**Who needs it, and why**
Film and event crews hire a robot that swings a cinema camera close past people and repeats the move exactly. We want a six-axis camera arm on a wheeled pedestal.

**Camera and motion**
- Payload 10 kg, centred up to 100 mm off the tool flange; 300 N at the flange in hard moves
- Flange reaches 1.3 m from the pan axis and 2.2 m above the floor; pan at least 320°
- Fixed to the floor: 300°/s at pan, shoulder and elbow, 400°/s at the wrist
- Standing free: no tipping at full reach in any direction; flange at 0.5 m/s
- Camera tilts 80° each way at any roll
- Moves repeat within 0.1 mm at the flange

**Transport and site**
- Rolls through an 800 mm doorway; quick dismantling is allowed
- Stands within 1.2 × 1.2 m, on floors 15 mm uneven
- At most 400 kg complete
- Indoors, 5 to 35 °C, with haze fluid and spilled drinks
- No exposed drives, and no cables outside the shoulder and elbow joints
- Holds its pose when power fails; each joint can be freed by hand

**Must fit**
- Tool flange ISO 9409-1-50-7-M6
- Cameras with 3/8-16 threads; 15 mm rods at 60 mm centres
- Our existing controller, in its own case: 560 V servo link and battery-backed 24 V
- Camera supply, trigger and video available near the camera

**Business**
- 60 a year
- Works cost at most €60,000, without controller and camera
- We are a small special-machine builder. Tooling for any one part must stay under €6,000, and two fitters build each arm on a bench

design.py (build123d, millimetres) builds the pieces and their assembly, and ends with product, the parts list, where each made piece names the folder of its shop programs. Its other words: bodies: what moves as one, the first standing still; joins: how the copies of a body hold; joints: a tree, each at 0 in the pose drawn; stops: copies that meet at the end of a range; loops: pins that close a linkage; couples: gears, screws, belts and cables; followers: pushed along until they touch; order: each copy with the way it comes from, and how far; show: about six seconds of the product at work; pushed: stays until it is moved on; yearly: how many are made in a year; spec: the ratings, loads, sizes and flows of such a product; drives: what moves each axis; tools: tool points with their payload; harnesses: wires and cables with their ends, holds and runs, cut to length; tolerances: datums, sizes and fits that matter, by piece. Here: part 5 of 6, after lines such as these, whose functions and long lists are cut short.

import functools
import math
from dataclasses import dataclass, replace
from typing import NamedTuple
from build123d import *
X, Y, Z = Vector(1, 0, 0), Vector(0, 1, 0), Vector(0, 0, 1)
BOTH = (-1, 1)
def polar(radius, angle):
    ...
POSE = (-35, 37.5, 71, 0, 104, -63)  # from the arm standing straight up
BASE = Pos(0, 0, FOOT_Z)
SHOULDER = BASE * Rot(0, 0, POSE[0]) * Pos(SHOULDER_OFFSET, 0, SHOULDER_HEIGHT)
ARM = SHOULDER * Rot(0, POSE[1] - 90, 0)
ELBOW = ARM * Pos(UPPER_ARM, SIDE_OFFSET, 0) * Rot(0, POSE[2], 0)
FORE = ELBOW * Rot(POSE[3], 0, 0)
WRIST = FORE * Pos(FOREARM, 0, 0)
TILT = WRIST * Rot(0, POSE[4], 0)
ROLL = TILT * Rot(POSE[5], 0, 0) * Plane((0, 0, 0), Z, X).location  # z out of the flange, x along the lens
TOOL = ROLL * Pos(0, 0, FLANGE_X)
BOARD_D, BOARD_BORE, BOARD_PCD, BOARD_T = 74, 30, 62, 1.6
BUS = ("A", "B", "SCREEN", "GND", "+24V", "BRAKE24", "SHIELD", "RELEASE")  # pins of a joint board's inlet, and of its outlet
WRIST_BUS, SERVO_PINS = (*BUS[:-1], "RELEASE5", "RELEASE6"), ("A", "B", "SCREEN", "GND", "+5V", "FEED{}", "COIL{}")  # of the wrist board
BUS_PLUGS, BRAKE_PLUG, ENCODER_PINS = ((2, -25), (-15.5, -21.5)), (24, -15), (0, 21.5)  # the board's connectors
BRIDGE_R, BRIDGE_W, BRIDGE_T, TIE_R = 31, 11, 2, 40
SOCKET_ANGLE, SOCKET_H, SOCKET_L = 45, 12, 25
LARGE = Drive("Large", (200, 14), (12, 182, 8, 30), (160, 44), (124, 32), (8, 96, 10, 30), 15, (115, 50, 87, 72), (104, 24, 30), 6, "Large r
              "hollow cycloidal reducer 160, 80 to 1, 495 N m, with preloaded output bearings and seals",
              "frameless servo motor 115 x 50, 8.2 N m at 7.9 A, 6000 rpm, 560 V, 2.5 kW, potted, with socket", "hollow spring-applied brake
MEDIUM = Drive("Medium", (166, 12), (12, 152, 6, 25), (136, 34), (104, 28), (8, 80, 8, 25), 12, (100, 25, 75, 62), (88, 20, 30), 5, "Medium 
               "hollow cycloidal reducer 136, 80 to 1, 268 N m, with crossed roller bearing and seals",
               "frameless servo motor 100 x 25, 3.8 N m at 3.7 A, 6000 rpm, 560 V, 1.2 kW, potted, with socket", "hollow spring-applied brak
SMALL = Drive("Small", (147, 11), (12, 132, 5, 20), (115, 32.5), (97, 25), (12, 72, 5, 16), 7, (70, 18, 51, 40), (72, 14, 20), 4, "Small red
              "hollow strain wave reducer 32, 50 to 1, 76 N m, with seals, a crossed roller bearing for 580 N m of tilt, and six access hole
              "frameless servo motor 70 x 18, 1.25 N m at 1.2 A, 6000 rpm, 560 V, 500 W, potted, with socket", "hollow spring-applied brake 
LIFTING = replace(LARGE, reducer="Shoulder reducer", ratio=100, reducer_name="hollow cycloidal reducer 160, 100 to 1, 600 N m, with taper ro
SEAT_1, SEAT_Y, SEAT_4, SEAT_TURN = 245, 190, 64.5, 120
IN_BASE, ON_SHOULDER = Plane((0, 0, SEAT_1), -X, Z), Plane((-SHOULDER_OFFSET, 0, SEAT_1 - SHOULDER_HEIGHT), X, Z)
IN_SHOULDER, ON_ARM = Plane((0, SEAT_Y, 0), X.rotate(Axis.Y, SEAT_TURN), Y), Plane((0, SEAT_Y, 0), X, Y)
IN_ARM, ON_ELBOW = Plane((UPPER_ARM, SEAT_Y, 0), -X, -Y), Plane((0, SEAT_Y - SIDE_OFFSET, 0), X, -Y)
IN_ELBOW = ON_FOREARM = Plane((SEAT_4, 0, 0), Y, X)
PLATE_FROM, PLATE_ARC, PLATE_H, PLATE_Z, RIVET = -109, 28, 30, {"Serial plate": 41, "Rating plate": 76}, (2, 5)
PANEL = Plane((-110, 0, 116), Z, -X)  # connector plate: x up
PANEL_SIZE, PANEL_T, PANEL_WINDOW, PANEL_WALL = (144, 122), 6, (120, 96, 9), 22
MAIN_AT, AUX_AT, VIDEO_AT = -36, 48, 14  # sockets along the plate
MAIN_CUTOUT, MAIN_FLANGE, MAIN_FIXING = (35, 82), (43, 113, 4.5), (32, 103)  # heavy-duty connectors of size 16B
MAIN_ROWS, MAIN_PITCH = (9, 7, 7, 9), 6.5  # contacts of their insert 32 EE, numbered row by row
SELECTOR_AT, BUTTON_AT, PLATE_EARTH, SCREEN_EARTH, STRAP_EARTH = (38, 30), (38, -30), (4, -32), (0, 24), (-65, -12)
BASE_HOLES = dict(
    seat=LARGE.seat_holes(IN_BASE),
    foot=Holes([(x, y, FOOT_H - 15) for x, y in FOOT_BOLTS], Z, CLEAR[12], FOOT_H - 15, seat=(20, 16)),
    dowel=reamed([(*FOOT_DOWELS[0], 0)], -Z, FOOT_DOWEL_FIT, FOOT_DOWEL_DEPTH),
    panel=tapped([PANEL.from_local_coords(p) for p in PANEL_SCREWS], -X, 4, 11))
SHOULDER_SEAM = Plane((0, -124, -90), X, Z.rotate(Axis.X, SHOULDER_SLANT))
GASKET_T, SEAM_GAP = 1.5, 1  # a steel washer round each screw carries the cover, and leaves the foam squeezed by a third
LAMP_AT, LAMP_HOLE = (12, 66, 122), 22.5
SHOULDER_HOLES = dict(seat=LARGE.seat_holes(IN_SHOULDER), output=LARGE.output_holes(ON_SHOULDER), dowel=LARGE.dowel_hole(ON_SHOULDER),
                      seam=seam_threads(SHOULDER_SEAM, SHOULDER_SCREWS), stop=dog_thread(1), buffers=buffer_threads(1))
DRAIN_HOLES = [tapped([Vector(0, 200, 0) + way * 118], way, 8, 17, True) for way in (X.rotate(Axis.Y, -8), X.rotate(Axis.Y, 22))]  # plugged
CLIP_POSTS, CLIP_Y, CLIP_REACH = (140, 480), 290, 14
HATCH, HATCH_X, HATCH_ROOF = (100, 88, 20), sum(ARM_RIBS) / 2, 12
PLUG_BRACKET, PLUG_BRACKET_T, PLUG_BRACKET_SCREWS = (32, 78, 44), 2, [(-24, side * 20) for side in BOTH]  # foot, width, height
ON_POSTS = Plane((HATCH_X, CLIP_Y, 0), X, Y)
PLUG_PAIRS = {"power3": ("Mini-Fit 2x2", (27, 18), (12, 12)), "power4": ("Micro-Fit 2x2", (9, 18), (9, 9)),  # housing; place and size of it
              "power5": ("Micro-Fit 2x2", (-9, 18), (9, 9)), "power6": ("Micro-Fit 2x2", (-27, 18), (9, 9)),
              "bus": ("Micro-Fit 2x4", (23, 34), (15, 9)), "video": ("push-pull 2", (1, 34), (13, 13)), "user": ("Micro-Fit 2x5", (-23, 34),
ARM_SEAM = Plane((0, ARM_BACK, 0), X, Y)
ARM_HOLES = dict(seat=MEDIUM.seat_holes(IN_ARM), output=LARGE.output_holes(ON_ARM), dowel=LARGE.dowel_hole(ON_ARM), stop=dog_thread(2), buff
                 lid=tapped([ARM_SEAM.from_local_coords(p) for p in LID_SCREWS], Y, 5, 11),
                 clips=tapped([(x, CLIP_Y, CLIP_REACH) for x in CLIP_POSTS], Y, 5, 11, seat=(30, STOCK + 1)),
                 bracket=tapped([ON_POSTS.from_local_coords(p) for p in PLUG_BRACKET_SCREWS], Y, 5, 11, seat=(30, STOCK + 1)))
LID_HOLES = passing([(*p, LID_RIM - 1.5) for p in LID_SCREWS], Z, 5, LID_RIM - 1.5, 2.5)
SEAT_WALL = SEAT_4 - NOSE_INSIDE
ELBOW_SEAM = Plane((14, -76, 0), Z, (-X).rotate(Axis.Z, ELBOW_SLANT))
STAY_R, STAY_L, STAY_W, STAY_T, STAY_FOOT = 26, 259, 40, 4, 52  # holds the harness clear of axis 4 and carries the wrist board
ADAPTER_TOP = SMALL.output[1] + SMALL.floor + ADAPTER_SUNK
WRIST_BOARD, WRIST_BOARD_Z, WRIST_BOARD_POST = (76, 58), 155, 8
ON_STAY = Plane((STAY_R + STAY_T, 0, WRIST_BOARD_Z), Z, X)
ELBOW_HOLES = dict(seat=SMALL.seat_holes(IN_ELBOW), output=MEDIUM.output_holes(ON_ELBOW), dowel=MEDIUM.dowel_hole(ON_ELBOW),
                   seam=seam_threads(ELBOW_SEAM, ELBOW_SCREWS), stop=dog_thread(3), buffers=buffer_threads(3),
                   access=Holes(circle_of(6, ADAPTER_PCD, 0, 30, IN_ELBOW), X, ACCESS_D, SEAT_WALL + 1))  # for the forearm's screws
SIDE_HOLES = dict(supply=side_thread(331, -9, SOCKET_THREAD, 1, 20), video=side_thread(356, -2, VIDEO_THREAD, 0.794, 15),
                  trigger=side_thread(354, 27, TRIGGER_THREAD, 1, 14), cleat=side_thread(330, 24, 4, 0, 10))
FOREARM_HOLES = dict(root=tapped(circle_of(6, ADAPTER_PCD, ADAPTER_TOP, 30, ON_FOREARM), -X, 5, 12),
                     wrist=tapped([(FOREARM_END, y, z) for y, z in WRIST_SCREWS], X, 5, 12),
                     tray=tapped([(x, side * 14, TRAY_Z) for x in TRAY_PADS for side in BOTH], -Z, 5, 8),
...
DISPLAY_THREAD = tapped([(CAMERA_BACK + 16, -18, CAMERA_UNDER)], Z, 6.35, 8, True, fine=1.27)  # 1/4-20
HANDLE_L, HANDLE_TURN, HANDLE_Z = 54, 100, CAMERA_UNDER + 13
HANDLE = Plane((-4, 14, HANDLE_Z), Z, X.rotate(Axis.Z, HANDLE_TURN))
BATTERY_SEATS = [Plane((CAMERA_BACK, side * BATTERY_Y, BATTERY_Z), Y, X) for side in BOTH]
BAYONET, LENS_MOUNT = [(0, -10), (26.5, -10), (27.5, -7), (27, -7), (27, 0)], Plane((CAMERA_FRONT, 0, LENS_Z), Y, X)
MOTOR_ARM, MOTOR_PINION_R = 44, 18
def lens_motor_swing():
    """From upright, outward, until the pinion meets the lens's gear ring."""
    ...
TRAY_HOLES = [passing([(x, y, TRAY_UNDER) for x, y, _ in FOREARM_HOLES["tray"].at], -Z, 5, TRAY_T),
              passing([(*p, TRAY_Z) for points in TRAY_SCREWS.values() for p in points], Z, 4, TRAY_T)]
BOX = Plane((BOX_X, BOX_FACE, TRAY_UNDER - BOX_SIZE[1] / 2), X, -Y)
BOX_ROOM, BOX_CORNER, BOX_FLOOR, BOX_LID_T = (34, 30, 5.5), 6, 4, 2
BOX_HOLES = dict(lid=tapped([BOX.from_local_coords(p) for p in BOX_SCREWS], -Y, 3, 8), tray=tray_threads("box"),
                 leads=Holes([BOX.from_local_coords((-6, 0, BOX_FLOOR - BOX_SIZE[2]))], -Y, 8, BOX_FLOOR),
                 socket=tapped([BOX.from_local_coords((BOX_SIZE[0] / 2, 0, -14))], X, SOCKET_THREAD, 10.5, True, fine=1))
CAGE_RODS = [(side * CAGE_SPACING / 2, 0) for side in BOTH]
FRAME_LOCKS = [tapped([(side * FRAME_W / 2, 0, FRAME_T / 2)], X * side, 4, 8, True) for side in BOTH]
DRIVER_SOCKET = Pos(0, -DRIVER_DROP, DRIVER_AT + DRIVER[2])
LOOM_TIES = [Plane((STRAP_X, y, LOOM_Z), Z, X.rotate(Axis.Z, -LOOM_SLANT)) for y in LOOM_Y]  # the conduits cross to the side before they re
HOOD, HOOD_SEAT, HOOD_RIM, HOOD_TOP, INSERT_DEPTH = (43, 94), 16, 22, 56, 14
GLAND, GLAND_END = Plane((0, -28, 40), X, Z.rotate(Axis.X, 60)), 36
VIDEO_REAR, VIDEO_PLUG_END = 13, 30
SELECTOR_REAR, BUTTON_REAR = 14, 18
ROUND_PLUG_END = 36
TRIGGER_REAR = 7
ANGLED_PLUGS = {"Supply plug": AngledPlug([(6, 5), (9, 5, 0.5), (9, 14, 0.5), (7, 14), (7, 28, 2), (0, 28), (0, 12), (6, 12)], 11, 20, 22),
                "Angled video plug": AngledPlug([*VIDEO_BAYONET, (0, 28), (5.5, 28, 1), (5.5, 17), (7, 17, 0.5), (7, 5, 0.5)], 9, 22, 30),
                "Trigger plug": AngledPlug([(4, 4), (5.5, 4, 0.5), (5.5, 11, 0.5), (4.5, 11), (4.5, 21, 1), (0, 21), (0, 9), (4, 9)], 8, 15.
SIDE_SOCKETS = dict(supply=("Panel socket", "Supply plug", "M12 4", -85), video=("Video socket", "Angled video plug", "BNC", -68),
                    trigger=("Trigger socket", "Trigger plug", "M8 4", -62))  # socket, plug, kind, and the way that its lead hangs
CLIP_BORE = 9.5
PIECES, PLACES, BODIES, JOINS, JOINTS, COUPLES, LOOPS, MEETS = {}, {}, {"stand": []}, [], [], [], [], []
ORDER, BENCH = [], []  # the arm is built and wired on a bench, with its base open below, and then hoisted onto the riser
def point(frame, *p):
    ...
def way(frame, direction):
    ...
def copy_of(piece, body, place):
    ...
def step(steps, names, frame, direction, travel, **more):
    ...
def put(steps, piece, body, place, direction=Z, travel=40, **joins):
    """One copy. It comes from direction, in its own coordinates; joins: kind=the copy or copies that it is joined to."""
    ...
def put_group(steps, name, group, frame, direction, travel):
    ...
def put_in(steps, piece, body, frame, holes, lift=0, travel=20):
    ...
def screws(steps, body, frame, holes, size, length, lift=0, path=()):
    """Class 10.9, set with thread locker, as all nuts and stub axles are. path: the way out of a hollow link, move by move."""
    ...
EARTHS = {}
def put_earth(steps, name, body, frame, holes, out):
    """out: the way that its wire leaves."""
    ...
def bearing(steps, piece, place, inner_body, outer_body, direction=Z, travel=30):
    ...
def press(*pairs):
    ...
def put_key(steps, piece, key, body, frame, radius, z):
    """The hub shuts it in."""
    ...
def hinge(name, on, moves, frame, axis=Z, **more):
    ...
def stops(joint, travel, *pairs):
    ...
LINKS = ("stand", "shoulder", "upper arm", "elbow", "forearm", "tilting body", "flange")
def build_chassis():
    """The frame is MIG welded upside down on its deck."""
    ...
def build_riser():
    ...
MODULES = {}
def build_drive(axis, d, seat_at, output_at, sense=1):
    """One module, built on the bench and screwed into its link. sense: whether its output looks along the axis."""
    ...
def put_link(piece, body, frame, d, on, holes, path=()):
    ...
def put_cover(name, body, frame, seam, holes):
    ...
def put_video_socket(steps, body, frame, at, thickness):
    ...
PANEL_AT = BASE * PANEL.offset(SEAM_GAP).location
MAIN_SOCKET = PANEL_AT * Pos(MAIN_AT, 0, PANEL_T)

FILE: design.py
def build_arm():
    put(BENCH, "Base", "stand", BASE)
    for piece in PLATE_Z:
        put(BENCH, piece, "stand", BASE * Rot(0, 0, PLATE_FROM), X.rotate(Axis.Z, PLATE_ARC / 2), 10, glue="Base-1")
    for holes in RIVET_HOLES:
        press((*put_in(BENCH, "Plate rivet", "stand", BASE, holes), "Base-1"))
    build_drive(1, LARGE, BASE * IN_BASE.location, SHOULDER * ON_SHOULDER.location)
    put_link("Shoulder", "shoulder", SHOULDER, LARGE, ON_SHOULDER, SHOULDER_HOLES)
    for holes in DRAIN_HOLES:
        put_in(BENCH, "Drain plug", "shoulder", SHOULDER, holes, -1.5)
    build_drive(2, LIFTING, SHOULDER * IN_SHOULDER.location, ARM * ON_ARM.location)
    put_link("Upper arm", "upper arm", ARM, LARGE, ON_ARM, ARM_HOLES)
    build_drive(3, MEDIUM, ARM * IN_ARM.location, ELBOW * ON_ELBOW.location, -1)
    for p in ARM_HOLES["clips"].at:
        put(BENCH, "P-clip", "upper arm", ARM * Plane(p, X, Y).location, Z, 70)
    screws(BENCH, "upper arm", ARM, ARM_HOLES["clips"], 5, 10, 1.6)
    put(BENCH, "Plug bracket", "upper arm", ARM * ON_POSTS.location, Z, 70)
    screws(BENCH, "upper arm", ARM, ARM_HOLES["bracket"], 5, 10, PLUG_BRACKET_T, [Y * 70])
    put_link("Elbow", "elbow", ELBOW, MEDIUM, ON_ELBOW, ELBOW_HOLES, [Y * -108, X * 160])
    build_drive(4, SMALL, ELBOW * IN_ELBOW.location, FORE * ON_FOREARM.location)
    adapter_at = FORE * ON_FOREARM.location
    put_link("Forearm adapter", "forearm", adapter_at, SMALL, Plane.XY, ADAPTER_HOLES)
    put_earth(BENCH, "earth5", "forearm", adapter_at, ADAPTER_HOLES["earth"], X.rotate(Axis.Z, 195))
    stay_at = adapter_at * Pos(0, 0, ADAPTER_TOP)
    put(BENCH, "Harness stay", "forearm", stay_at)
    screws(BENCH, "forearm", adapter_at, ADAPTER_HOLES["stay"], 4, 10, STAY_T)
    put_in(BENCH, "Wrist standoff", "forearm", stay_at, STAY_THREADS)
    put(BENCH, "Wrist board", "forearm", stay_at * ON_STAY.offset(WRIST_BOARD_POST).location)
    screws(BENCH, "forearm", stay_at, STAY_THREADS, 3, 6, WRIST_BOARD_POST + BOARD_T)
    put(BENCH, "Forearm", "forearm", FORE, X, STAY_L + 50)
    for p in ADAPTER_HOLES["forearm"].at:
        aside = [Y * (math.copysign(52, p.Y) - p.Y), X * -220]
        screws(BENCH, "forearm", adapter_at, ADAPTER_HOLES["forearm"]._replace(at=[p]), 5, 25, path=[Z * -118.5, *aside])
        plug = copy_of("Access plug", "elbow", ELBOW * IN_ELBOW.location * Pos(p.X, p.Y, -SEAT_WALL))
        BENCH.append({"put": [plug], "path": [way(adapter_at, move) for move in (Z * -70, *aside)]})
        press((plug, "Elbow-1"))
    screws(BENCH, "forearm", FORE, FOREARM_HOLES["drain"], 4, 8)
    for name, (socket, *_) in SIDE_SOCKETS.items():  # each is screwed in with its lead on, and with thread sealant
        put_in(BENCH, socket, "forearm", FORE, SIDE_HOLES[name])


def put_keys(steps, shaft, body, frame):
    for d, z in SHAFTS[shaft].keys:
        put_key(steps, "Gear key", GEAR_KEY, body, frame, d / 2, z)


def put_mitre_in_chamber(steps, body, place, shaft, mouth):
    """It is dropped into its chamber and pushed onto the shaft."""
    gear = copy_of("Mitre gear", body, place)
    steps.append({"put": [gear], "path": [way(place, Z * -MITRE_BACK), way(mouth, Z * 50)]})
    JOINS.append([gear, shaft, "glue"])
    return gear


def put_reducer(steps, name, axis, ratio, joint, housing_at, output_at, input_at):
    parts = [copy_of(f"{name} reducer {part}", body, place) for part, body, place in (("housing", LINKS[axis - 1], housing_at), ("output", LINKS[axis], output_at), ("input", joint, input_at))]
    step(steps, parts, housing_at, Z, 30)
    COUPLES.append({"follows": joint, "drive": f"axis {axis}", "ratio": -ratio, "between": [parts[2], parts[1]], "unit": True})


def build_tilting_body():
    body, steps, spindle, carrier = "tilting body", [], [], []
    nose, left, right = TILT * Plane.YZ.location, TILT * CHEEKS[1].location, TILT * CHEEKS[-1].location
    housing = put(steps, "Tilting body", body, TILT)
    shaft = put(spindle, "Roll shaft", "roll shaft", nose)
    for z, direction in ((SHAFT_SEAT, -Z), (NOSE_SEAT, Z)):
        JOINS.extend([ring, other, "glue"] for ring, other in zip(bearing(spindle, "Shaft bearing", nose * Pos(0, 0, z), "roll shaft", body, direction), (shaft, housing)))
    put(spindle, "Mitre spacer", "roll shaft", nose * Pos(0, 0, MITRE_END), -Z)
    put(spindle, "Mitre spacer", "roll shaft", nose * Pos(0, 0, NOSE_SEAT + SHAFT_BEARING[2]))
    put_keys(spindle, "Roll shaft", "roll shaft", nose)
    put_group(steps, "roll shaft", spindle, nose, Z, 60)
    put(steps, "Bearing retainer", body, nose)
    put_in(steps, "Sunk screw", body, nose, RETAINER_HOLES)
    driven = put_mitre_in_chamber(steps, "roll shaft", nose, shaft, left)
    ring = put(carrier, "Mitre carrier", body, left)
    inner, outer = bearing(carrier, "Mitre bearing", left * Pos(0, 0, MITRE_BACK), "centre mitre", body, -Z)
    driver = put(carrier, "Mitre gear", "centre mitre", left, -Z, press=inner)
    put_group(steps, "mitre carrier", carrier, left, Z, 40)
    JOINS.extend(([outer, ring, "glue"], [ring, housing, "glue"]))
    press((bearing(steps, "Trunnion bearing", left * Pos(0, 0, CARRIER_TOP), "forearm", body)[1], housing))
    put(steps, "Trunnion", "forearm", WRIST * CHEEKS[1].location)
    put_reducer(steps, "Roll", 6, 50, "roll shaft", nose, ROLL, nose)
    screws(steps, body, nose, ROLL_SCREWS, 3, 25)
    put(steps, "Circlip", "roll shaft", nose * Pos(0, 0, ROLL_INPUT[1]), snap=shaft)  # through the hollow output, which the tool flange then shuts
    flange = []
    put(flange, "Tool flange", "flange", ROLL)
    put(flange, "Plate diamond pin", "flange", ROLL * Plane(FLANGE_PIN.at[0], X, -Z).location, travel=20, press="Tool flange-1")
    put(flange, "Output dowel", "flange", TOOL * Pos(FLANGE_PCD / 2, 0, 0), press="Tool flange-1")
    put_group(steps, "tool flange", flange, ROLL, Z, 40)
    screws(steps, "flange", ROLL, FLANGE_HOLES["output"], 4, 10)
    put(steps, "Tail shim", body, right * Pos(0, 0, BODY_FLAT - SHIM_T))
    JOINS.append([bearing(steps, "Tail bearing", right * Pos(0, 0, BODY_FLAT), "bend shaft", body)[1], housing, "glue"])
    put_reducer(steps, "Bend", 5, 80, "bend shaft", WRIST * CHEEKS[-1].location, right, right)
    screws(steps, body, right, BEND_SCREWS, 3, 20)
    hinge("roll shaft", body, "roll shaft", nose)
    hinge("centre mitre", body, "centre mitre", left)
    COUPLES.append({"follows": "centre mitre", "drive": "roll shaft", "ratio": -1, "between": [driver, driven]})
    LOOPS.append({"between": ["cross shaft", "centre mitre"], "at": point(left, MITRE_BORE / 2, 0, MITRE_KEY_Z), "axis": way(WRIST, Y)})
    return steps


SERVOS = {}
WRIST_TRAINS = ((5, -1, "Bend shaft"), (6, 1, "Cross shaft"))


def build_fork():
    """With its drive shafts and motors. Gives back each shaft and its place."""
    steps, drives, shafts = [], [], {}
    put(steps, "Wrist fork", "forearm", WRIST)
    plate = put(drives, "Motor plate", "forearm", WRIST)
    pins = MOTOR_PLATE_HOLES["dowels"]
    put(drives, "Plate dowel", "forearm", WRIST * Plane(pins.at[0], Y, X).offset(-pins.deep).location, travel=20, press=plate)
    put(drives, "Plate diamond pin", "forearm", WRIST * Plane(pins.at[1], Y, X).location, travel=20, press=plate)
    for axis, side, _ in WRIST_TRAINS:
        body, rotor, spindle = f"drive shaft {axis}", f"rotor {axis}", []
        turn = side * (POSE[4] - 270)  # so that its mitre gear meshes
        shaft_at = WRIST * Plane((0, side * SHAFT_Y, 0), Z, X).location * Rot(0, 0, turn)
        shaft = put(spindle, "Drive shaft", body, shaft_at)
        front = bearing(spindle, "Shaft bearing", shaft_at * Pos(0, 0, -SHAFT_SHOULDER), body, "forearm")
        put(spindle, "Mitre spacer", body, shaft_at * Pos(0, 0, -SHAFT_SEAT))
        put_keys(spindle, "Drive shaft", body, shaft_at)
        gear = put(spindle, "Spur gear", body, shaft_at * Pos(0, 0, SPUR_FROM), -Z, glue=shaft)
        tail = bearing(spindle, "Tail bearing", shaft_at * Pos(0, 0, TAIL_SEAT), body, "forearm", -Z)
        JOINS.extend([ring, other, "glue"] for ring, other in ((front[0], shaft), (tail[0], shaft), (tail[1], plate)))
        put_group(steps, body, spindle, shaft_at, -Z, 75)
        shafts[axis] = shaft_at * Rot(180, 0, 0), shaft
        put_in(steps, "Grease plug", "forearm", WRIST, FORK_HOLES[f"plug {side}"])  # set flush, with a thread sealant that locks it
        put(drives, "Tail shim", "forearm", shaft_at * Pos(0, 0, TAIL_SEAT - SHIM_T))
        servo_at = WRIST * Plane((SERVO_FACE, side * SERVO_Y, SERVO_Z), Z, X).location
        toward = math.degrees(math.atan2(side * (SHAFT_Y - SERVO_Y), SERVO_Z))  # from the gear to the pinion
        rotor_at = servo_at * Rot(0, 0, toward + 180 + 180 / PINION_TEETH + (toward - turn) * GEAR_TEETH / PINION_TEETH)
        case_at = servo_at * Rot(0, 0, 45 + 45 * side)
        servo = [copy_of("Wrist servo", "forearm", case_at), copy_of("Servo shaft", rotor, rotor_at)]
        step(drives, servo, servo_at, -Z, 30)
        pinion = put(drives, "Motor pinion", rotor, rotor_at * Pos(0, 0, SPUR_FROM - SERVO_FACE), glue=servo[1])
        hinge(body, "forearm", body, shaft_at)
        hinge(rotor, "forearm", rotor, servo_at)
        COUPLES.append({"follows": rotor, "drive": body, "ratio": -GEAR_TEETH / PINION_TEETH, "between": [pinion, gear]})
        SERVOS[axis] = dict(parts=servo, at=case_at)
    screws(drives, "forearm", WRIST, MOTOR_PLATE_HOLES["servos"], 4, 12, SERVO_FLANGE, [X * -(SERVO_L + 20)])
    put_group(steps, "wrist motors", drives, WRIST, -X, 20)
    screws(steps, "forearm", WRIST, FORK_HOLES["plate"], 4, 16, path=[X * 130])
    put_group(BENCH, "wrist fork", steps, WRIST, X, 160)
    screws(BENCH, "forearm", WRIST, FORK_HOLES["forearm"], 5, 16, path=[X * 130])
    return shafts


def build_wrist():
    """The fork is screwed to the forearm before the tilting body goes between its cheeks. All faces meet on a film of flange sealant"""
    shafts = build_fork()
    put_group(BENCH, "tilting body", build_tilting_body(), TILT, X, 100)
    for axis, side, piece in WRIST_TRAINS:
        body, cheek, shaft_at, spindle, lid = piece.lower(), WRIST * CHEEKS[side].location, TILT * CHEEKS[side].location, [], []
        pins = CHEEK_HOLES["dowels"]
        put(BENCH, "Cheek dowel", "forearm", cheek * Pos(pins.at[0] - Z * pins.deep), Z, 30, press="Wrist fork-1")
        put(BENCH, "Cheek diamond pin", "forearm", cheek * Plane(pins.at[1], pins.at[1] - pins.at[0], -Z).location, -Z, 30, press="Wrist fork-1")
        screws(BENCH, "forearm", WRIST, FORK_HOLES[f"screws {side}"], 4, 20)
        driver = put_mitre_in_chamber(BENCH, f"drive shaft {axis}", *shafts[axis], cheek)
        shaft = put(spindle, piece, body, shaft_at)
        put_keys(spindle, piece, body, shaft_at)
        gear = put(spindle, "Mitre gear", body, shaft_at * Pos(0, 0, SHAFT_Y), glue=shaft)
        press((bearing(spindle, "Mitre bearing", shaft_at * Pos(0, 0, CAP_SEAT), body, "forearm")[0], gear))
        put_group(BENCH, body, spindle, cheek, Z, 50)
        hinge(body, "forearm", body, shaft_at, Z * side)
        COUPLES.append({"follows": f"drive shaft {axis}", "drive": body, "ratio": side, "between": [driver, gear]})
        cap_at = cheek * Rot(0, 0, 0 if side < 0 else -2 * CAP_ANGLE)
        put(lid, "Wrist cap", "forearm", cap_at)
        put(lid, "Cap seal", "forearm", cheek * Pos(0, 0, CHEEK_OUT + CAP_GROOVE[1] - O_RING[1] / 2), -Z)
        put_group(BENCH, f"cap {axis}", lid, cheek, Z, 20)
        screws(BENCH, "forearm", cap_at, CAP_HOLES, 3, 12)


def close_arm():
    put(BENCH, "Panel gasket", "stand", BASE * PANEL.location)
    put_in(BENCH, "Panel washer", "stand", BASE, BASE_HOLES["panel"])
    panel = []
    put(panel, "Connector plate", "stand", PANEL_AT)
    put(panel, "Main socket", "stand", MAIN_SOCKET)
    screws(panel, "stand", PANEL_AT, PANEL_HOLES["main"], 4, 10, MAIN_FLANGE[2])
    put_in(panel, "Panel socket", "stand", PANEL_AT, PANEL_HOLES["aux"])
    put(panel, "Release button", "stand", PANEL_AT * Pos(*BUTTON_AT, PANEL_T))
    put(panel, "Socket nut", "stand", PANEL_AT * Pos(*BUTTON_AT) * Rot(180, 0, 0))
    put_video_socket(panel, "stand", PANEL_AT, (VIDEO_AT, 0), PANEL_T)
    selector = put(panel, "Brake selector", "stand", PANEL_AT * Pos(*SELECTOR_AT), -Z)
    put(panel, "Selector nut", "stand", PANEL_AT * Pos(*SELECTOR_AT, PANEL_T))
    put(panel, "Selector knob", "stand", PANEL_AT * Pos(*SELECTOR_AT), press=selector)
    put_earth(panel, "earth0", "stand", PANEL_AT, PANEL_HOLES["earth"], X)
    put_earth(panel, "screens", "stand", PANEL_AT, PANEL_HOLES["screens"], X)
    put_earth(panel, "plate", "stand", PANEL_AT, PANEL_HOLES["strap"], Y)
    put_group(BENCH, "connector plate", panel, PANEL_AT, Z, 30)
    screws(BENCH, "stand", BASE, BASE_HOLES["panel"], 4, 16, SEAM_GAP + PANEL_T)
    put_cover("Shoulder", "shoulder", SHOULDER, SHOULDER_SEAM, SHOULDER_HOLES)
    put_cover("Elbow", "elbow", ELBOW, ELBOW_SEAM, ELBOW_HOLES)
    put(BENCH, "Arm gasket", "upper arm", ARM * ARM_SEAM.location)
    put_in(BENCH, "Seam washer", "upper arm", ARM, ARM_HOLES["lid"])
    lid_at = ARM * ARM_SEAM.offset(SEAM_GAP).location
    put(BENCH, "Arm cover", "upper arm", lid_at)
    screws(BENCH, "upper arm", lid_at, LID_HOLES, 5, 16)


def mount_arm():
    put_group(ORDER, "arm", BENCH, BASE, Z, 30)
    for side in BOTH:
        lugs = BASE_HOLES["foot"]._replace(at=[p for p in BASE_HOLES["foot"].at if p[0] * side > 0])
        screws(ORDER, "stand", BASE, lugs, 12, 35, path=[Z * 55, X * side * 200])
    put(ORDER, "Main plug", "stand", MAIN_SOCKET, snap="Main socket-1")  # the socket's levers swing over its rim
    put_in(ORDER, "Round plug", "stand", PANEL_AT, PANEL_HOLES["aux"])
    put(ORDER, "Video plug", "stand", PLACES["Video socket"][-1], snap="Video socket-2")  # a bayonet


def fit_cage():
    frame = PLACES["Rod hanger"][0]
    for p in CAGE_RODS:
        put(ORDER, "Cage rod", "forearm", frame * Pos(*p))
    put(ORDER, "Lens driver", "forearm", frame, Z, CAGE_ROD[1] - DRIVER_CLAMP + 5)
    put(ORDER, "Round plug", "forearm", frame * DRIVER_SOCKET)
    put(ORDER, "End frame", "forearm", frame * Pos(0, 0, END_FRAME_AT))
    for z in (0, DRIVER_CLAMP, END_FRAME_AT):
        for holes in FRAME_LOCKS:
            put_in(ORDER, "Frame screw", "forearm", frame * Pos(0, 0, z), holes, -1)


def fit_accessories():
    tray = []
    put(tray, "Accessory tray", "forearm", FORE)
    for piece in ("Junction box", "Supply converter"):
        put(tray, piece, "forearm", FORE, -Z)
    put(tray, "Rod hanger", "forearm", FORE * CAGE.location, -Y)
    screws(tray, "forearm", FORE, TRAY_HOLES[1], 4, 10)
    put_in(tray, "Grommet", "forearm", FORE, BOX_HOLES["leads"], -BOX_FLOOR, 40)
    put_in(tray, "Panel socket", "forearm", FORE, BOX_HOLES["socket"], travel=10)
    put(tray, "Junction lid", "forearm", FORE * BOX.location)
    screws(tray, "forearm", FORE, BOX_HOLES["lid"], 3, 8, BOX_LID_T)
    put_group(ORDER, "accessories", tray, FORE, -Z, 30)
    screws(ORDER, "forearm", FORE, TRAY_HOLES[0], 5, 10, path=[Z * -70])
    fit_cage()
    spots = {name: FORE * Plane(holes.at[0], X, -Y).location for name, holes in SIDE_HOLES.items()}
    put(ORDER, "Cable cleat", "forearm", spots["cleat"])
    screws(ORDER, "forearm", FORE, SIDE_HOLES["cleat"], 4, 10, 4)
    for name, (socket, plug, kind, angle) in SIDE_SOCKETS.items():
        bayonet = {"snap": f"{socket}-1"} if kind == "BNC" else {}
        put(ORDER, plug, "forearm", spots[name] * Rot(0, 0, angle), **bayonet)
    put(ORDER, "Supply plug", "forearm", FORE * Plane(BOX_HOLES["socket"].at[0], Z.rotate(Axis.X, 25), X).location, travel=10)
    put_in(ORDER, "Tie post", "forearm", WRIST, FORK_HOLES["post"])
    for piece, frame, on in (("Loom strap", FORE, "Forearm-1"), ("Wrist strap", WRIST, "Tie post-1")):
        ORDER.append({"put": [copy_of(piece, "forearm", frame)], "in_place": "wound"})
        JOINS.append([f"{piece}-1", on, "tie"])


def fit_camera():
    put(ORDER, "Camera bracket", "flange", MOUNT)
    screws(ORDER, "flange", MOUNT, BRACKET_HOLES["flange"], 6, 25)
    head = []
    camera = put(head, "Camera", "camera", MOUNT)
    put(head, "Lens", "camera", MOUNT * LENS_MOUNT.location, snap=camera)  # a bayonet, turned until its pin clicks
    for on in BATTERY_SEATS:
        put(head, "Battery", "camera", MOUNT * on.location, -Z, snap=camera)  # slides onto its seat until the catch clicks
    put(head, "Camera display", "camera", MOUNT * Pos(DISPLAY_THREAD.at[0]))
    put(head, "Camera slide", "camera", MOUNT, -Z)
    put_in(head, "Camera screw", "camera", MOUNT, CAMERA_THREADS, SLIDE_TOP - CAMERA_SEAT)
    put(head, "Rod clamp", "camera", MOUNT, Y, 110)
    screws(head, "camera", MOUNT, SLIDE_HOLES["clamp"], 5, 20)
    screws(head, "camera", MOUNT, SLIDE_HOLES["stop"], 5, 8)
    stops("balance", BALANCE, *((screw, "Camera bracket-1") for screw in BODIES["camera"][-2:]))
    for side, ring in zip(BOTH, LENS_RINGS):
        rod_at = MOUNT * Plane((0, side * ROD_SPACING / 2, ROD_Z), Y, X).location
        motor = put(head, "Lens motor", "camera", rod_at * Pos(0, 0, CAMERA_FRONT + ring - 11) * Rot(0, 0, 90 - lens_motor_swing() * side), X.rotate(Axis.Z, -60 * side), 70)
        rod = put(head, "Lens rod", "camera", rod_at * Pos(0, 0, CLAMP_X - CLAMP[0] / 2), Z, ROD_L + 5)
        JOINS.append([motor, rod, "clamp"])
        put_in(head, "Rod screw", "camera", MOUNT, CLAMP_HOLES[f"lock {side}"], -0.5)
    ORDER.extend(({"group": "camera", "steps": head}, {"put": ["@camera"], "path": [way(MOUNT, Y * DOVETAIL_H), way(MOUNT, Z * 30)]}))
    jaw = put(ORDER, "Slide jaw", "flange", MOUNT, Y, 20)
    screws(ORDER, "flange", MOUNT, JAW_HOLES, 5, 20)
    hinge("balance", "flange", "camera", MOUNT * Pos(0, 0, BRACKET[2]), X, type="slide", range=[-BALANCE, BALANCE], holds_by=[jaw, "Camera slide-1"])


build_chassis()
build_riser()
build_arm()
build_wrist()
close_arm()
mount_arm()
fit_accessories()
fit_camera()

# ================================================================ wiring, inside the arm
# The controller stands in a case of its own, and all rails come from it through the main cable and the base's sockets:
#   motors   six servo stages on a 560 V bus; U, V, W and earth to each motor's plug, limited to the currents of MOTOR_WIRES (peak 2.2 times, 16 A at most)
#   earth    a core each to the four motor housings and the forearm, so that no fault current crosses a bearing; the connector's own earth
#            contact bonds its shell and hood, the connector plate, and by a strap outside the riser. The earth cores of motors 5 and 6 are crimped
#            with its lead in the plate's ring lug, whose barrel takes 1.5 to 2.5 mm2 in all
#   +24V     0.4 A, fused 2 A, with a battery behind it: the four joint boards and the wrist board, which gives the two wrist encoders 5 V. All answer on
#            the screened RS-485 pair A and B, which is terminated in the controller and on the wrist board. All six encoders count turns without power
#   BRAKE24  24 V 2.4 A, fused 3.15 A, behind the safety relay; each joint board switches its own brake from it, and the wrist board those of axes 5 and 6
#   RELEASE  +24V through the base's button and selector lifts one brake, whatever the safety relay, the bus and the boards' chips do
#   LAMP     24 V 0.05 A, fused 0.5 A, lit while the servo stages have power
#   CAM24    24 V 3.7 A at most, fused 4 A slow, from a floating supply, with the trigger pair and the 75 ohm video line, from the base's sockets to the forearm's
#   screens  data, the boards' supply, CAM24, trigger and video each run in a screen of their own beside the phases. The first two are earthed in the
#            controller, the others on the connector plate
# The controller's two-channel emergency stop ramps the axes down (category 1), and then cuts BRAKE24 and the servo stages, so that all six brakes fall in.
# The lower loom (axes 1 and 2) and the upper loom (axes 3 and 4) are finished and tested on a board, and threaded with their plugs on, one plug after another.
# They part in the upper arm, and the side sockets and the wrist unplug from them, so that a loom or a drive is changed without solder or crimp.
# Through the joints the wires are fine-stranded and lie loose in grease, so that each twists by itself.
MOTOR_WIRES = {1: ("AWG16", 7.9), 2: ("AWG16", 7.9), 3: ("AWG20", 3.7), 4: ("AWG24", 1.2), 5: ("AWG24", 0.8), 6: ("AWG24", 0.8)}
# In the main connector the phases fill one end of the insert, and the 24 V and data lines the other; four earth contacts stand right across it between them.
MOTOR_CONTACTS = {1: (7, 8, 9, 4), 2: (30, 31, 32, 27), 3: (14, 15, 16, 12), 4: (21, 22, 23, 19), 5: (5, 6, 13), 6: (20, 28, 29)}  # U, V, W, earth
BUS_CONTACTS, LAMP_CONTACTS, BUTTON_CONTACT, SHELL_CONTACT = (1, 2, 3, 10, 11, 17, 18), (24, 25), 26, sum(MAIN_ROWS) + 1
USER_WIRES = (("CAM24", "AWG20 PTFE flex red", 4), ("CAM0", "AWG20 PTFE flex blue", 4), ("TRIGGER", "AWG26 PTFE flex yellow", 0.02), ("TRIGGER0", "AWG26 PTFE flex grey", 0.02))
BUS_CABLES = (("2x0.08", 2.4, (("A", "white", 0.02), ("B", "violet", 0.02), ("SCREEN", "black", 0))),  # cores, diameter, and each core's net, colour and current
              ("3x0.34", 3.1, (("GND", "blue", 2.8), ("+24V", "red", 0.4), ("BRAKE24", "orange", 2.4), ("SHIELD", "black", 0))))
CAMERA_CABLES = (("2x0.5", 3.3, (("CAM24", "red", 4), ("CAM0", "blue", 4), ("CAM_SCREEN", "black", 0))),
                 ("2x0.08", 2.4, (("TRIGGER", "yellow", 0.02), ("TRIGGER0", "grey", 0.02), ("TRIGGER_SCREEN", "black", 0))))
USER_PINS = (*(net for net, *_ in USER_WIRES), "CAM_SCREEN", "TRIGGER_SCREEN", "RELEASE4", "RELEASE5", "RELEASE6")
MOTOR_TAILS, BRAKE_LEADS = {1: 106, 2: 106, 3: 96, 4: 86}, {1: 76, 2: 76, 3: 71, 4: 66}
BUS_TAILS, EARTH_TAILS = {1: (146, 166), 2: (62, 136), 3: (62, 136), 4: (62, 136)}, {0: 190, 1: 106, 2: 106, 3: 98, 4: 91, 5: 110}
SERVO_TAIL = 290  # reaches 75 out of the forearm's mouth, where the wrist is plugged in; the slack then lies back in a loop
STAY_TIE, PIGTAIL_AT = SEAT_4 + ADAPTER_TOP + STAY_L - 10, {"side": (196, -62.5, -8), "side_video": (204, -60.5, 12)}
PIGTAIL_L = 290  # reaches out of the forearm's mouth, as do the upper loom's tails
MAIN_CABLE_D = 18
CONDUIT_L, LOOP_L = (248, 264), (585, 600)  # of each conduit: along the forearm, and free across the wrist
HARNESSES = []


def end(on, by, frame, at, out, row=None, **more):
    return {"on": on, "by": by, "at": point(frame, *at), "out": way(frame, out), **({"row": way(frame, row)} if row else {}), **more}


def hold(frame, at, along, **by):
    return {**by, "at": point(frame, *at), "along": way(frame, along)}


def points(frame, *places):
    return [point(frame, *p) for p in places]


def solder_lugs(piece, number, depth, count, radius):
    frame = PLACES[piece][number - 1]
    return end(f"{piece}-{number}", "solder", frame, (0, 0, -depth), -Z, X, pins={str(k + 1): point(frame, *polar(radius, 360 * k / count), -depth) for k in range(count)})


def socket_rear(number):
    """Four contacts, and two tags on the shell for the screens."""
    return solder_lugs("Panel socket", number, 8, 6, 3)


def video_rear(number):
    return solder_lugs("Video socket", number, VIDEO_REAR, 2, 1.5)


def main_rear():
    """The insert's contacts, and last the shell's earth."""
    places = [(row - (len(MAIN_ROWS) - 1) / 2, k - count // 2) for row, count in enumerate(MAIN_ROWS) for k in range(count)] + [(0, max(MAIN_ROWS) // 2 + 1)]
    pins = {str(pin): point(MAIN_SOCKET, MAIN_PITCH * u, MAIN_PITCH * v, -INSERT_DEPTH) for pin, (u, v) in enumerate(places, 1)}
    return end("Main socket-1", "ferrule", MAIN_SOCKET, (0, 0, -INSERT_DEPTH), -Z, Y, pins=pins)


def round_plug(number, socket):
    return end(f"Panel socket-{socket}", "M12 4", PLACES["Round plug"][number - 1], (0, 0, ROUND_PLUG_END), Z, drawn=f"Round plug-{number}", keyed="coded insert")


def video_plug(number, socket):
    return end(f"Video socket-{socket}", "BNC", PLACES["Video plug"][number - 1], (0, 0, VIDEO_PLUG_END), Z, drawn=f"Video plug-{number}")


def angled_plug(name, plug=1, socket=1):
    on, piece, kind, _ = SIDE_SOCKETS[name]
    size = ANGLED_PLUGS[piece]
    return end(f"{on}-{socket}", kind, PLACES[piece][plug - 1], (size.reach, 0, size.height), X, drawn=f"{piece}-{plug}", keyed="coded insert")


def earth_lug(name, **more):
    screw, frame, holes, out = EARTHS[name]
    return end(screw, "ring M4", frame, holes.at[0], out, holes.way, **more)


def user_cable(start, finish, d=6, pins=(1, 2, 3, 4)):
    cores = [[net, str(k), str(k), size.split()[-1], amps] for k, (net, size, amps) in enumerate(USER_WIRES, 1) if k in pins]
    return {"kind": f"{len(cores)}x0.5 robot cable", "d": d, "from": start, "to": finish, "cores": cores}


def video_cable(start, finish, d=1.3):
    return {"kind": "75 ohm coaxial robot cable, for torsion", "d": d, "from": start, "to": finish,
            "cores": [["VIDEO", "1", "1", "white", 0.02], ["VIDEO0", "2", "2", "black", 0.02]]}


def pinned(name, nets):
    """An end, and the pin that each net has there."""
    return name, {net: str(pin) for pin, net in enumerate(nets, 1)}


def screened(cables, *stations):
    """From the first pinned end of each pair to the second."""
    return [{"kind": f"screened robot cable {size}, PTFE 600 V, twisted, with drain, for torsion", "d": d, "from": start, "to": finish,
             "cores": [[net, first[net], last[net], colour, amps] for net, colour, amps in cores]}
            for (start, first), (finish, last) in zip(stations[::2], stations[1::2]) for size, d, cores in cables]


def motor_wires(axis, sources, plug, earth=None):
    size, amps = MOTOR_WIRES[axis]
    chain = [sources[3], *[f"{earth}.1"] * (earth in EARTHS), f"{plug}.4"]
    return ([[f"{phase}{axis}", source, f"{plug}.{pin}", f"{size} PTFE flex 600 V {colour}", amps] for pin, (phase, colour, source) in enumerate(zip("UVW", ("brown", "black", "grey"), sources), 1)]
            + [["PE", a, b, f"{size} PTFE flex 600 V green-yellow", 0] for a, b in zip(chain, chain[1:])])


def release_wire(axis, start, finish=None):
    """Without a finish, to the inlet of the axis's joint board."""
    return [f"RELEASE{axis}" + ">RELEASE" * (not finish), start, finish or f"in{axis}.{len(BUS)}", "AWG26 PTFE flex yellow", 0.6]


RELEASE_PINS = {3: f"bus.{len(BUS)}", **{axis: f"user.{USER_PINS.index(f'RELEASE{axis}') + 1}" for axis in (4, 5, 6)}}  # at the plug bracket


def new_loom(name, after):
    HARNESSES.append({"name": name, "after": after, "ends": {}, "holds": {}, "runs": [], "wires": [], "cables": []})
    return [HARNESSES[-1][key] for key in ("ends", "holds", "runs", "wires", "cables")]


def wire_brake(axis):
    module = MODULES[axis]
    d, frame = module["size"], module["at"]
    rim = (*polar(d.brake[0] / 2, 18), d.brake_end + 5)
    HARNESSES.append({"name": f"Brake {axis}", "after": module["board"],
                      "ends": {"coil": end(module["brake"], "lead", frame, rim, X.rotate(Axis.Z, 18), Z, pitch=2), "plug": {"board": module["board"], "ref": "J2"}},
                      "runs": [["coil", BRAKE_LEADS[axis], *points(frame, (*polar(d.brake[0] / 2 + 8, 20), d.board_z), (*polar(36, 26), d.board_z - 18)), "plug"]],
                      "wires": [["FEED", "coil.1", "plug.1", "AWG24 PTFE red", 0.6], ["COIL", "coil.2", "plug.2", "AWG24 PTFE black", 0.6]]})


def wire_module(axis, ends, holds, runs):
    """A loom's tie and tails at one drive. Gives back the way through its liner."""
    module = MODULES[axis]
    d, frame, tie = module["size"], module["at"], f"bridge{axis}"
    level = d.bridge_z - BRIDGE_T - 5
    holds[tie] = hold(frame, (TIE_R, 0, level - {1: 2, 2: 1.5}.get(axis, 1)), -X, tie=module["bridge"])  # the bundle is thickest in the base
    ends[f"motor{axis}"] = end(module["socket"], "Mini-Fit 2x2", module["socket_at"], (SOCKET_L, 0, SOCKET_H / 2), X, Y)
    ends[f"earth{axis}"] = earth_lug(f"earth{axis}")
    runs += [[tie, MOTOR_TAILS[axis], *points(frame, (*polar(max(d.case_r + 4, 58), 22), level + 6)), f"motor{axis}"], [tie, EARTH_TAILS[axis], f"earth{axis}"]]
    for k, (name, ref) in enumerate(((f"in{axis}", "J1"), (f"out{axis}", "J4"))):
        ends[name] = {"board": module["board"], "ref": ref, "keyed": "inlet and outlet are wired alike, and may change places"}
        low, (x, y) = level - 6 * k, BUS_PLUGS[k]
        to_bus = [[(x + 15, 14, level - 3)], [(58, 6, level + 1), (62, 26, level + 3), (45, 38, level + 1), (18, 36, level - 4), (x + 10, 5 - y, level - 5)]][k]
        if axis == 1:
            to_bus = [(58, 8, low - 4), (60, 28, low - 10), (40, 36, low - 12), (x + 13, 2 - y, low - 6)]
        runs.append({"via": [tie, BUS_TAILS[axis][k], *points(frame, *to_bus), name], "cover": "braid"})
    return points(frame, (14, 0, level + 7), (3, 0, d.liner_end), (2, 0, d.case_end), (0, 0, d.back), (0, 0, d.output[1] + d.floor - 4))


def wire_bracket(side, ends, holds, runs):
    """One loom's halves of the plug pairs, and its clip. Gives back the clip."""
    frame, number = ARM * ON_POSTS.location, (3 + side) // 2
    holds["clip"] = hold(ARM, (CLIP_POSTS[number - 1], CLIP_Y + CLIP_BORE / 2 + 2.5, 0), X, by=f"P-clip-{number}")
    holds["fan"] = hold(frame, (side * 100, 0, 16), X)
    runs.append({"via": ["clip", abs(CLIP_POSTS[number - 1] - HATCH_X) - 98, "fan"], "cover": "braid"})
    for name, (plug, at, _) in PLUG_PAIRS.items():
        ends[name] = end("Plug bracket-1", plug, frame, (-PLUG_BRACKET_T / 2, *at), X * side, Y, mates=f"{'Upper' if side < 0 else 'Lower'} loom.{name}", keyed="numbered sleeves")
        runs.append(["fan", 72 if name == "video" else 100, name])
    return "clip"


def wire_lower_loom():
    """From the connector plate to the upper arm. Gives back the main cable's cores."""
    ends, holds, runs, wires, cables = new_loom("Lower loom", "Wrist board-1")
    ends.update(main=main_rear(), earth0=earth_lug("earth0"), screens=earth_lug("screens"),
                lamp=end("Warning lamp-1", "JST PH 2", SHOULDER * Pos(LAMP_AT), (0, 0, -18), -Z, X), user_in=socket_rear(2), video_in=video_rear(2),
                button=solder_lugs("Release button", 1, BUTTON_REAR, 2, 2.5), selector=solder_lugs("Brake selector", 1, SELECTOR_REAR, 7, 7))
    runs.append({"via": ["main", 125, *points(BASE, (-74, 14, 52)), "bridge1"], "cover": "braid"})
    through = {axis: wire_module(axis, ends, holds, runs) for axis in (1, 2)}
    clip = wire_bracket(-1, ends, holds, runs)
    holds["panel"] = hold(BASE, (-80, -4, 98), -Z)
    runs += [["bridge1", EARTH_TAILS[0], "earth0"], {"via": ["panel", 80, *points(BASE, (-72, -6, 56)), "bridge1"], "cover": "braid"},
             ["user_in", 85, *points(BASE, (-82, 0, 145)), "panel"], ["video_in", 52, "panel"], ["screens", 75, "panel"],
             *[[name, 85, *points(BASE, (-78, v, 140)), "panel"] for name, (_, v) in (("button", BUTTON_AT), ("selector", SELECTOR_AT))],
             ["bridge1", 400, *through[1], *points(SHOULDER, (-44, -8, -80)), "bridge2", 490, *through[2], *points(ARM, (30, 284, 0)), clip],
             ["bridge2", 240, *points(SHOULDER, (12, -30, 10), (12, -10, 70), (12, 48, 86)), "lamp"]]
    wires += [["PE", f"main.{SHELL_CONTACT}", "earth0.1", "AWG16 PTFE 600 V green-yellow", 0],
              ["CAM_SCREEN>PE", "user_in.5", "screens.1", "AWG20 PTFE green-yellow", 0], ["VIDEO0>PE", "video_in.2", "screens.1", "AWG20 PTFE green-yellow", 0]]
    for axis, contacts in MOTOR_CONTACTS.items():
        sources = [f"main.{contact}" for contact in contacts] + ["earth0.1"] * (axis in SERVOS)
        wires += motor_wires(axis, sources, *((f"motor{axis}", f"earth{axis}") if axis in through else (f"power{axis}",)))
        wires.append(release_wire(axis, f"selector.{axis}", RELEASE_PINS.get(axis)))
    wires += [[net, f"main.{LAMP_CONTACTS[pin - 1]}", f"lamp.{pin}", f"AWG26 PTFE flex {colour}", 0.05] for pin, (net, colour) in enumerate((("LAMP", "red"), ("LAMP0", "black")), 1)]
    wires += [["+24V", f"main.{BUTTON_CONTACT}", "button.1", "AWG24 PTFE red", 0.6], ["PRESSED", "button.2", "selector.7", "AWG24 PTFE yellow", 0.6]]
    cables += [*screened(BUS_CABLES, ("main", dict(zip(BUS, map(str, BUS_CONTACTS)))), *(pinned(name, BUS) for name in ("in1", "out1", "in2", "out2", "bus"))),
               *screened(CAMERA_CABLES, pinned("user_in", USER_PINS), pinned("user", USER_PINS)), video_cable("video_in", "video")]
    return ([[net, pin, pin, colour, amps] for cable in cables if cable["from"] == "main" for net, pin, _, colour, amps in cable["cores"]]
            + [[net, start[5:], start[5:], size.split()[-1] + " 1.5 mm2" * size.startswith("AWG16"), amps] for net, start, _, size, amps in wires if start.startswith("main.")])


def servo_tail(axis, socket):
    """The end on a wrist servo, and the loop in which its slack lies."""
    plug, x, _ = SERVO_SOCKETS[socket]
    y, z = 14 * (2 * axis - 11) - 8, 22 * math.copysign(1, x)
    return (end(SERVOS[axis]["parts"][0], plug, SERVOS[axis]["at"], (x, 0, -SERVO_L - 6), -Z, Y, keyed="numbered sleeves"),
            points(FORE, (380, 20, -z / 2), (360, y, -z), (285, y, -z), (265, y, 0), (290, y, z)))


def pigtail_ends(other):
    """The two plug pairs are joined outside the forearm's mouth, and then lie back against the forearm's wall."""
    return {name: end("Forearm-1", plug, FORE, PIGTAIL_AT[name], X.rotate(Axis.Z, 3.5 if other == "Upper loom" else 183.5), Z, mates=f"{other}.{name}", after="Trigger socket-1", fitted_in_place=other == "Upper loom")
            for name, plug in zip(PIGTAIL_AT, ("Micro-Fit 2x3", "push-pull 2"))}


def wire_upper_loom():
    """From the upper arm into the forearm."""
    ends, holds, runs, wires, cables = new_loom("Upper loom", "Wrist board-1")
    clip = wire_bracket(1, ends, holds, runs)
    through = {axis: wire_module(axis, ends, holds, runs) for axis in (3, 4)}
    holds["stay"] = hold(FORE, (STAY_TIE, STAY_R - 4.5, 0), X, tie="Harness stay-1")
    holds["earth tie"] = hold(FORE, (200, STAY_R - 1.5, 4 - STAY_W / 2), X, tie="Harness stay-1")
    ends.update(pigtail_ends("Socket pigtail"), earth5=earth_lug("earth5"), wrist={"board": "Wrist board-1", "ref": "J1", "out": way(FORE, X)})
    runs += [{"via": [clip, 150, *points(ARM, (545, 322, 0)), "bridge3"], "cover": "braid"},
             ["bridge3", 338, *through[3], *points(ELBOW, (-14, 80, 0), (-58, 68, 0)), "bridge4", 510, *through[4], *points(FORE, (180, 0, 0), (270, 0, 0)), "stay"],
             ["stay", 172, "earth tie", EARTH_TAILS[5], "earth5"],
             {"via": ["stay", 160, *points(FORE, (380, 24, 10), (384, 34, 32), (355, 42, 36), (325, 43, 20)), "wrist"], "cover": "braid"}]
    for name, (x, y, z) in PIGTAIL_AT.items():
        runs.append(["stay", PIGTAIL_L, *points(FORE, (385, 12, 18), (385, -14, 36), (340, -24, 44), (x + 80, y + 22, z + 20)), name])
    for axis in SERVOS:
        ends[f"motor{axis}"], slack = servo_tail(axis, "motor")
        runs.append({"via": ["stay", SERVO_TAIL, *slack, f"motor{axis}"], "cover": "braid"})
    for axis, source in RELEASE_PINS.items():
        wires += motor_wires(axis, [f"power{axis}.{pin}" for pin in (1, 2, 3, 4)], f"motor{axis}", f"earth{axis}")
        wires.append(release_wire(axis, source, axis in SERVOS and f"wrist.{WRIST_BUS.index(f'RELEASE{axis}') + 1}"))
    cables += [*screened(BUS_CABLES, *(pinned(name, BUS) for name in ("bus", "in3", "out3", "in4", "out4", "wrist"))),
               *screened(CAMERA_CABLES, pinned("user", USER_PINS), pinned("side", USER_PINS)), video_cable("video", "side_video")]


def wire_forearm():
    """The side sockets' pigtail, and a lead from the wrist board to each servo's encoder and brake."""
    ends, holds, runs, _, cables = new_loom("Socket pigtail", "Trigger socket-1")
    ends.update(pigtail_ends("Upper loom"), user_out=socket_rear(1), video_out=video_rear(1), trigger_out=solder_lugs("Trigger socket", 1, TRIGGER_REAR, 6, 2.5))
    for plug, socket, z in (("side", "user_out", -14), ("side", "trigger_out", 22), ("side_video", "video_out", 4)):
        x, y, level = PIGTAIL_AT[plug]
        runs.append([plug, PIGTAIL_L, *points(FORE, (x - 55, y + 8, level), (x - 50, -28, z), (x + 10, -24, z), (300, -30, z)), socket])
    for cable, socket in zip(CAMERA_CABLES, ("user_out", "trigger_out")):
        cables += screened([cable], pinned("side", USER_PINS), pinned(socket, USER_PINS))
    cables.append(video_cable("side_video", "video_out"))
    for k, axis in enumerate(SERVOS):
        ends, holds, runs, _, cables = new_loom(f"Servo lead {axis}", "Wrist board-1")
        nets = [net.format(axis) for net in SERVO_PINS]
        ends["board"] = {"board": "Wrist board-1", "ref": f"J{axis}", "out": way(FORE, X), "keyed": "numbered sleeves"}
        ends["servo"], slack = servo_tail(axis, "signal")
        holds["stay"] = hold(FORE, (STAY_TIE - 8 + 4 * k, STAY_R + STAY_T + 2, -6 * k), X, tie="Harness stay-1")
        runs.append(["board", (44, 51)[k], "stay", SERVO_TAIL + 20, *slack, "servo"])
        cores = zip(nets, ("white", "violet", "black", "blue", "red", "orange", "brown"), (0.02, 0.02, 0, 0.15, 0.15, 0.25, 0.25))
        cables += screened([("6x0.14", 3.4, list(cores))], pinned("board", nets), pinned("servo", nets))


def wire_pedestal(cores):
    """The main cable loops round the riser, and two thin leads hang through their guide; all go on to the controller."""
    loop = [[-205, -105, 705], [-232, -165, 600], [-215, -205, 480], [-175, -222, 372], [-125, -228, 302], [-55, -230, 262], [15, -230, 244], [90, -215, 239], [160, -170, 251], [205, -90, 267], [213, 0, 274],
            [175, 115, 284], [80, 175, 289]]
    relief = hold(PLACES["Lead guide"][1], (28.5, 0, RISER_WALL + MAIN_CABLE_D / 2 + 0.3), Y, tie="Lead guide-2")
    HARNESSES.append({"name": "Main cable", "ends": {"arm": end("Main socket-1", f"heavy-duty {SHELL_CONTACT}", MAIN_SOCKET * GLAND.location, (0, 0, GLAND_END), Z, drawn="Main plug-1", amps=16),
                                                     "case": {"by": "open", "at": [-80, 520, 10], "out": [0.1, -1, 0]}},
                      "holds": {"relief": relief}, "runs": [["arm", 1340, *loop, "relief", 555, [-115, 240, 244], [-110, 330, 135], [-90, 420, 36], "case"]],
                      "cables": [{"kind": f"{len(cores)}x0.5 screened robot cable 600 V, with one screened pair and one screened triple", "d": MAIN_CABLE_D, "from": "arm", "to": "case", "cores": cores}]})
    HARNESSES.append({"name": "Earth strap", "ends": {name: earth_lug(name) for name in ("plate", "riser")}, "runs": [["plate", 120, *points(BASE, (-135, 22, 48), (-152, 0, 18)), "riser"]],
                      "wires": [["PE", "plate.1", "riser.1", "2.5 mm2 flex green-yellow", 0]]})
    eye = RISER_X - RISER_W / 2 - RIB_W - GUIDE_EYE
    for name, plug, cable, y, length in (("Camera supply lead", round_plug(1, 2), user_cable("arm", "case"), 4, 765), ("Video lead", video_plug(1, 2), video_cable("arm", "case", 4), -3, 735)):
        HARNESSES.append({"name": name, "ends": {"arm": plug, "case": {"by": "open", "at": [-165, 130 + 3 * y, DECK_Z + 8], "out": [0, -1, 0]}},
                          "runs": [["arm", length, [-208, 7 * y, 744], [-208, 7 * y, 674], [eye, y, GUIDE_Z + 25], [eye, y, GUIDE_Z - 25], [-175, 40 + 3 * y, 304], [-162, 70 + 3 * y, 189], "case"]], "cables": [cable]})


def pair(nets, start, finish, size, amps):
    return [[net, f"{start}.{pin}", f"{finish}.{pin}", f"{size} PTFE {colour}", amps] for pin, (net, colour) in enumerate(zip(nets, ("red", "blue", "white", "violet")), 1)]


def conduit_runs(k):
    """From the forearm's strap to the wrist's, then in a loop close down the camera's side to its handle. Gives back the holds too."""
    holds = {"strap": hold(FORE * LOOM_TIES[k].location, (0, 0, 0), Z, by="Loom strap-1"),
             "wrist": hold(WRIST * WRIST_TIE.location, (TIE_PLACES[k], 0, 0), Z, by="Wrist strap-1"),
             "handle": hold(MOUNT * HANDLE.location, (0, 10.5 * BOTH[k], -6 * BOTH[k]), -Z, tie="Camera-1")}
    across = points(FORE, (518, 16 * k - 24, -51), (580 + 4 * k, 14 * k - 58, -64), (632 + 10 * k, 14 * k - 56, -68))
    loop = points(FORE, *((x + 14 * k, y, z) for x, y, z in ((668, -130, -130), (668, -220, -200), (664, -265, -270), (656, -215, -315), (640, -100, -280))))
    return holds, [{"via": ["strap", CONDUIT_L[k], *across, "wrist"], "cover": "conduit 8.5", "dressed": True},
                   {"via": ["wrist", LOOP_L[k], *loop, "handle"], "cover": "conduit 8.5"}]


def camera_tail(name, y, length, x=-2):
    """From the handle round the display to a socket under the batteries."""
    way_round = points(MOUNT, (x, -36, HANDLE_Z), (CAMERA_BACK + 8, -58, HANDLE_Z - 4), (CAMERA_BACK - 52, y / 2 - 42, CAMERA_UNDER - 6), (CAMERA_BACK - 70, y - 14, CAMERA_UNDER - 14))
    return {"via": ["handle", length, *way_round, name], "cover": "sleeve"}


def camera_socket(kind, y):
    return end("Camera-1", kind, MOUNT, (CAMERA_BACK, y, CAMERA_UNDER - 15), -X, Y, fitted_in_place=True)


def wire_accessories():
    """The supply goes through the junction box to the converter, and on to the lens driver."""
    cage, converter = FORE * CAGE.location, "Supply converter-1"
    HARNESSES.append({"name": "Supply link", "ends": {"arm": angled_plug("supply"), "box": angled_plug("supply", 2, 3)},
                      "runs": [["arm", 80, "box"]], "cables": [user_cable("arm", "box", 4, (1, 2))]})
    HARNESSES.append({"name": "Trigger link", "ends": {"arm": angled_plug("trigger"), "driver": end("Lens driver-1", "lead", cage, (-10, DRIVER[1] / 2 - DRIVER_DROP, DRIVER_CLAMP + 12), Y)},
                      "runs": [["arm", 150, *points(FORE, (392, -72, -30), (392, -56, -60), (356, -42, -74)), "driver"]], "cables": [user_cable("arm", "driver", 3, (3, 4))]})
    HARNESSES.append({"name": "Junction", "after": "Panel socket-3",
                      "ends": {"box": socket_rear(3), "converter": end(converter, "screw", FORE, (BOX_X - 6, CONVERTER_Y[0], BOX.origin.Z), -Y, X, pitch=3)},
                      "runs": [["box", 56, *points(FORE, (BOX_X - 6, BOX_FACE + 28, BOX.origin.Z)), "converter"]], "wires": pair(("CAM24", "CAM0"), "box", "converter", "AWG20", 4)})
    HARNESSES.append({"name": "Driver link", "ends": {"converter": end(converter, "screw", FORE, (CONVERTER_X[1], 18, TRAY_UNDER - 24), X, Z, pitch=3),
                                                      "driver": end("Lens driver-1", "lead", cage, (DRIVER[0] / 2, -DRIVER_DROP, DRIVER_AT + 14), X, Y, pitch=3)},
                      "runs": [["converter", 43, "driver"]], "wires": pair(("CAM15", "CAM0"), "converter", "driver", "AWG22", 1.5)})


def wire_lens():
    holds, runs = conduit_runs(0)
    ends = {"driver": end("Lens driver-1", "M12 12", PLACES["Round plug"][1], (0, 0, ROUND_PLUG_END), Z, drawn="Round plug-2"), "trigger": camera_socket("push-pull 4", -29),
            **{f"motor{n}": end(f"Lens motor-{n}", "M5 4", place, (MOTOR_ARM, 0, 0), -Z, X, keyed="numbered sleeves") for n, place in enumerate(PLACES["Lens motor"], 1)}}
    runs += [{"via": ["driver", 115, *points(FORE, (406, -20, -108), (412, 10, -74)), "strap"], "cover": "sleeve"}, camera_tail("trigger", -29, 225, -20),
             {"via": ["handle", 165, *points(MOUNT, (-10, -30, HANDLE_Z), (-8, -52, CAMERA_UNDER), (0, -60, CAMERA_UNDER - 24), (22, -57, CAMERA_UNDER - 48)), "motor1"], "cover": "sleeve"},
             {"via": ["handle", 240, *points(MOUNT, (-15, -6, HANDLE_Z), (-28, -14, HANDLE_Z), (-41, -4, HANDLE_Z), (-42, 24, HANDLE_Z - 4), (-28, 54, CAMERA_UNDER - 6),
                                             (10, 60, CAMERA_UNDER - 22)), "motor2"], "cover": "sleeve"}]
    wires = [[net, f"driver.{4 * n - 4 + pin}", f"motor{n}.{pin}", f"AWG26 PTFE {colour}", 0.7] for n in (1, 2)
             for pin, (net, colour) in enumerate((("CAM15", "red"), ("CAM0", "blue"), ("LENS_H", "white"), ("LENS_L", "violet")), 1)]
    wires += [[net, f"driver.{len(wires) + pin}", f"trigger.{pin}", *wire] for pin, (net, *wire) in enumerate(USER_WIRES[2:], 1)]
    HARNESSES.append({"name": "Lens loom", "ends": ends, "holds": holds, "runs": runs, "wires": wires})
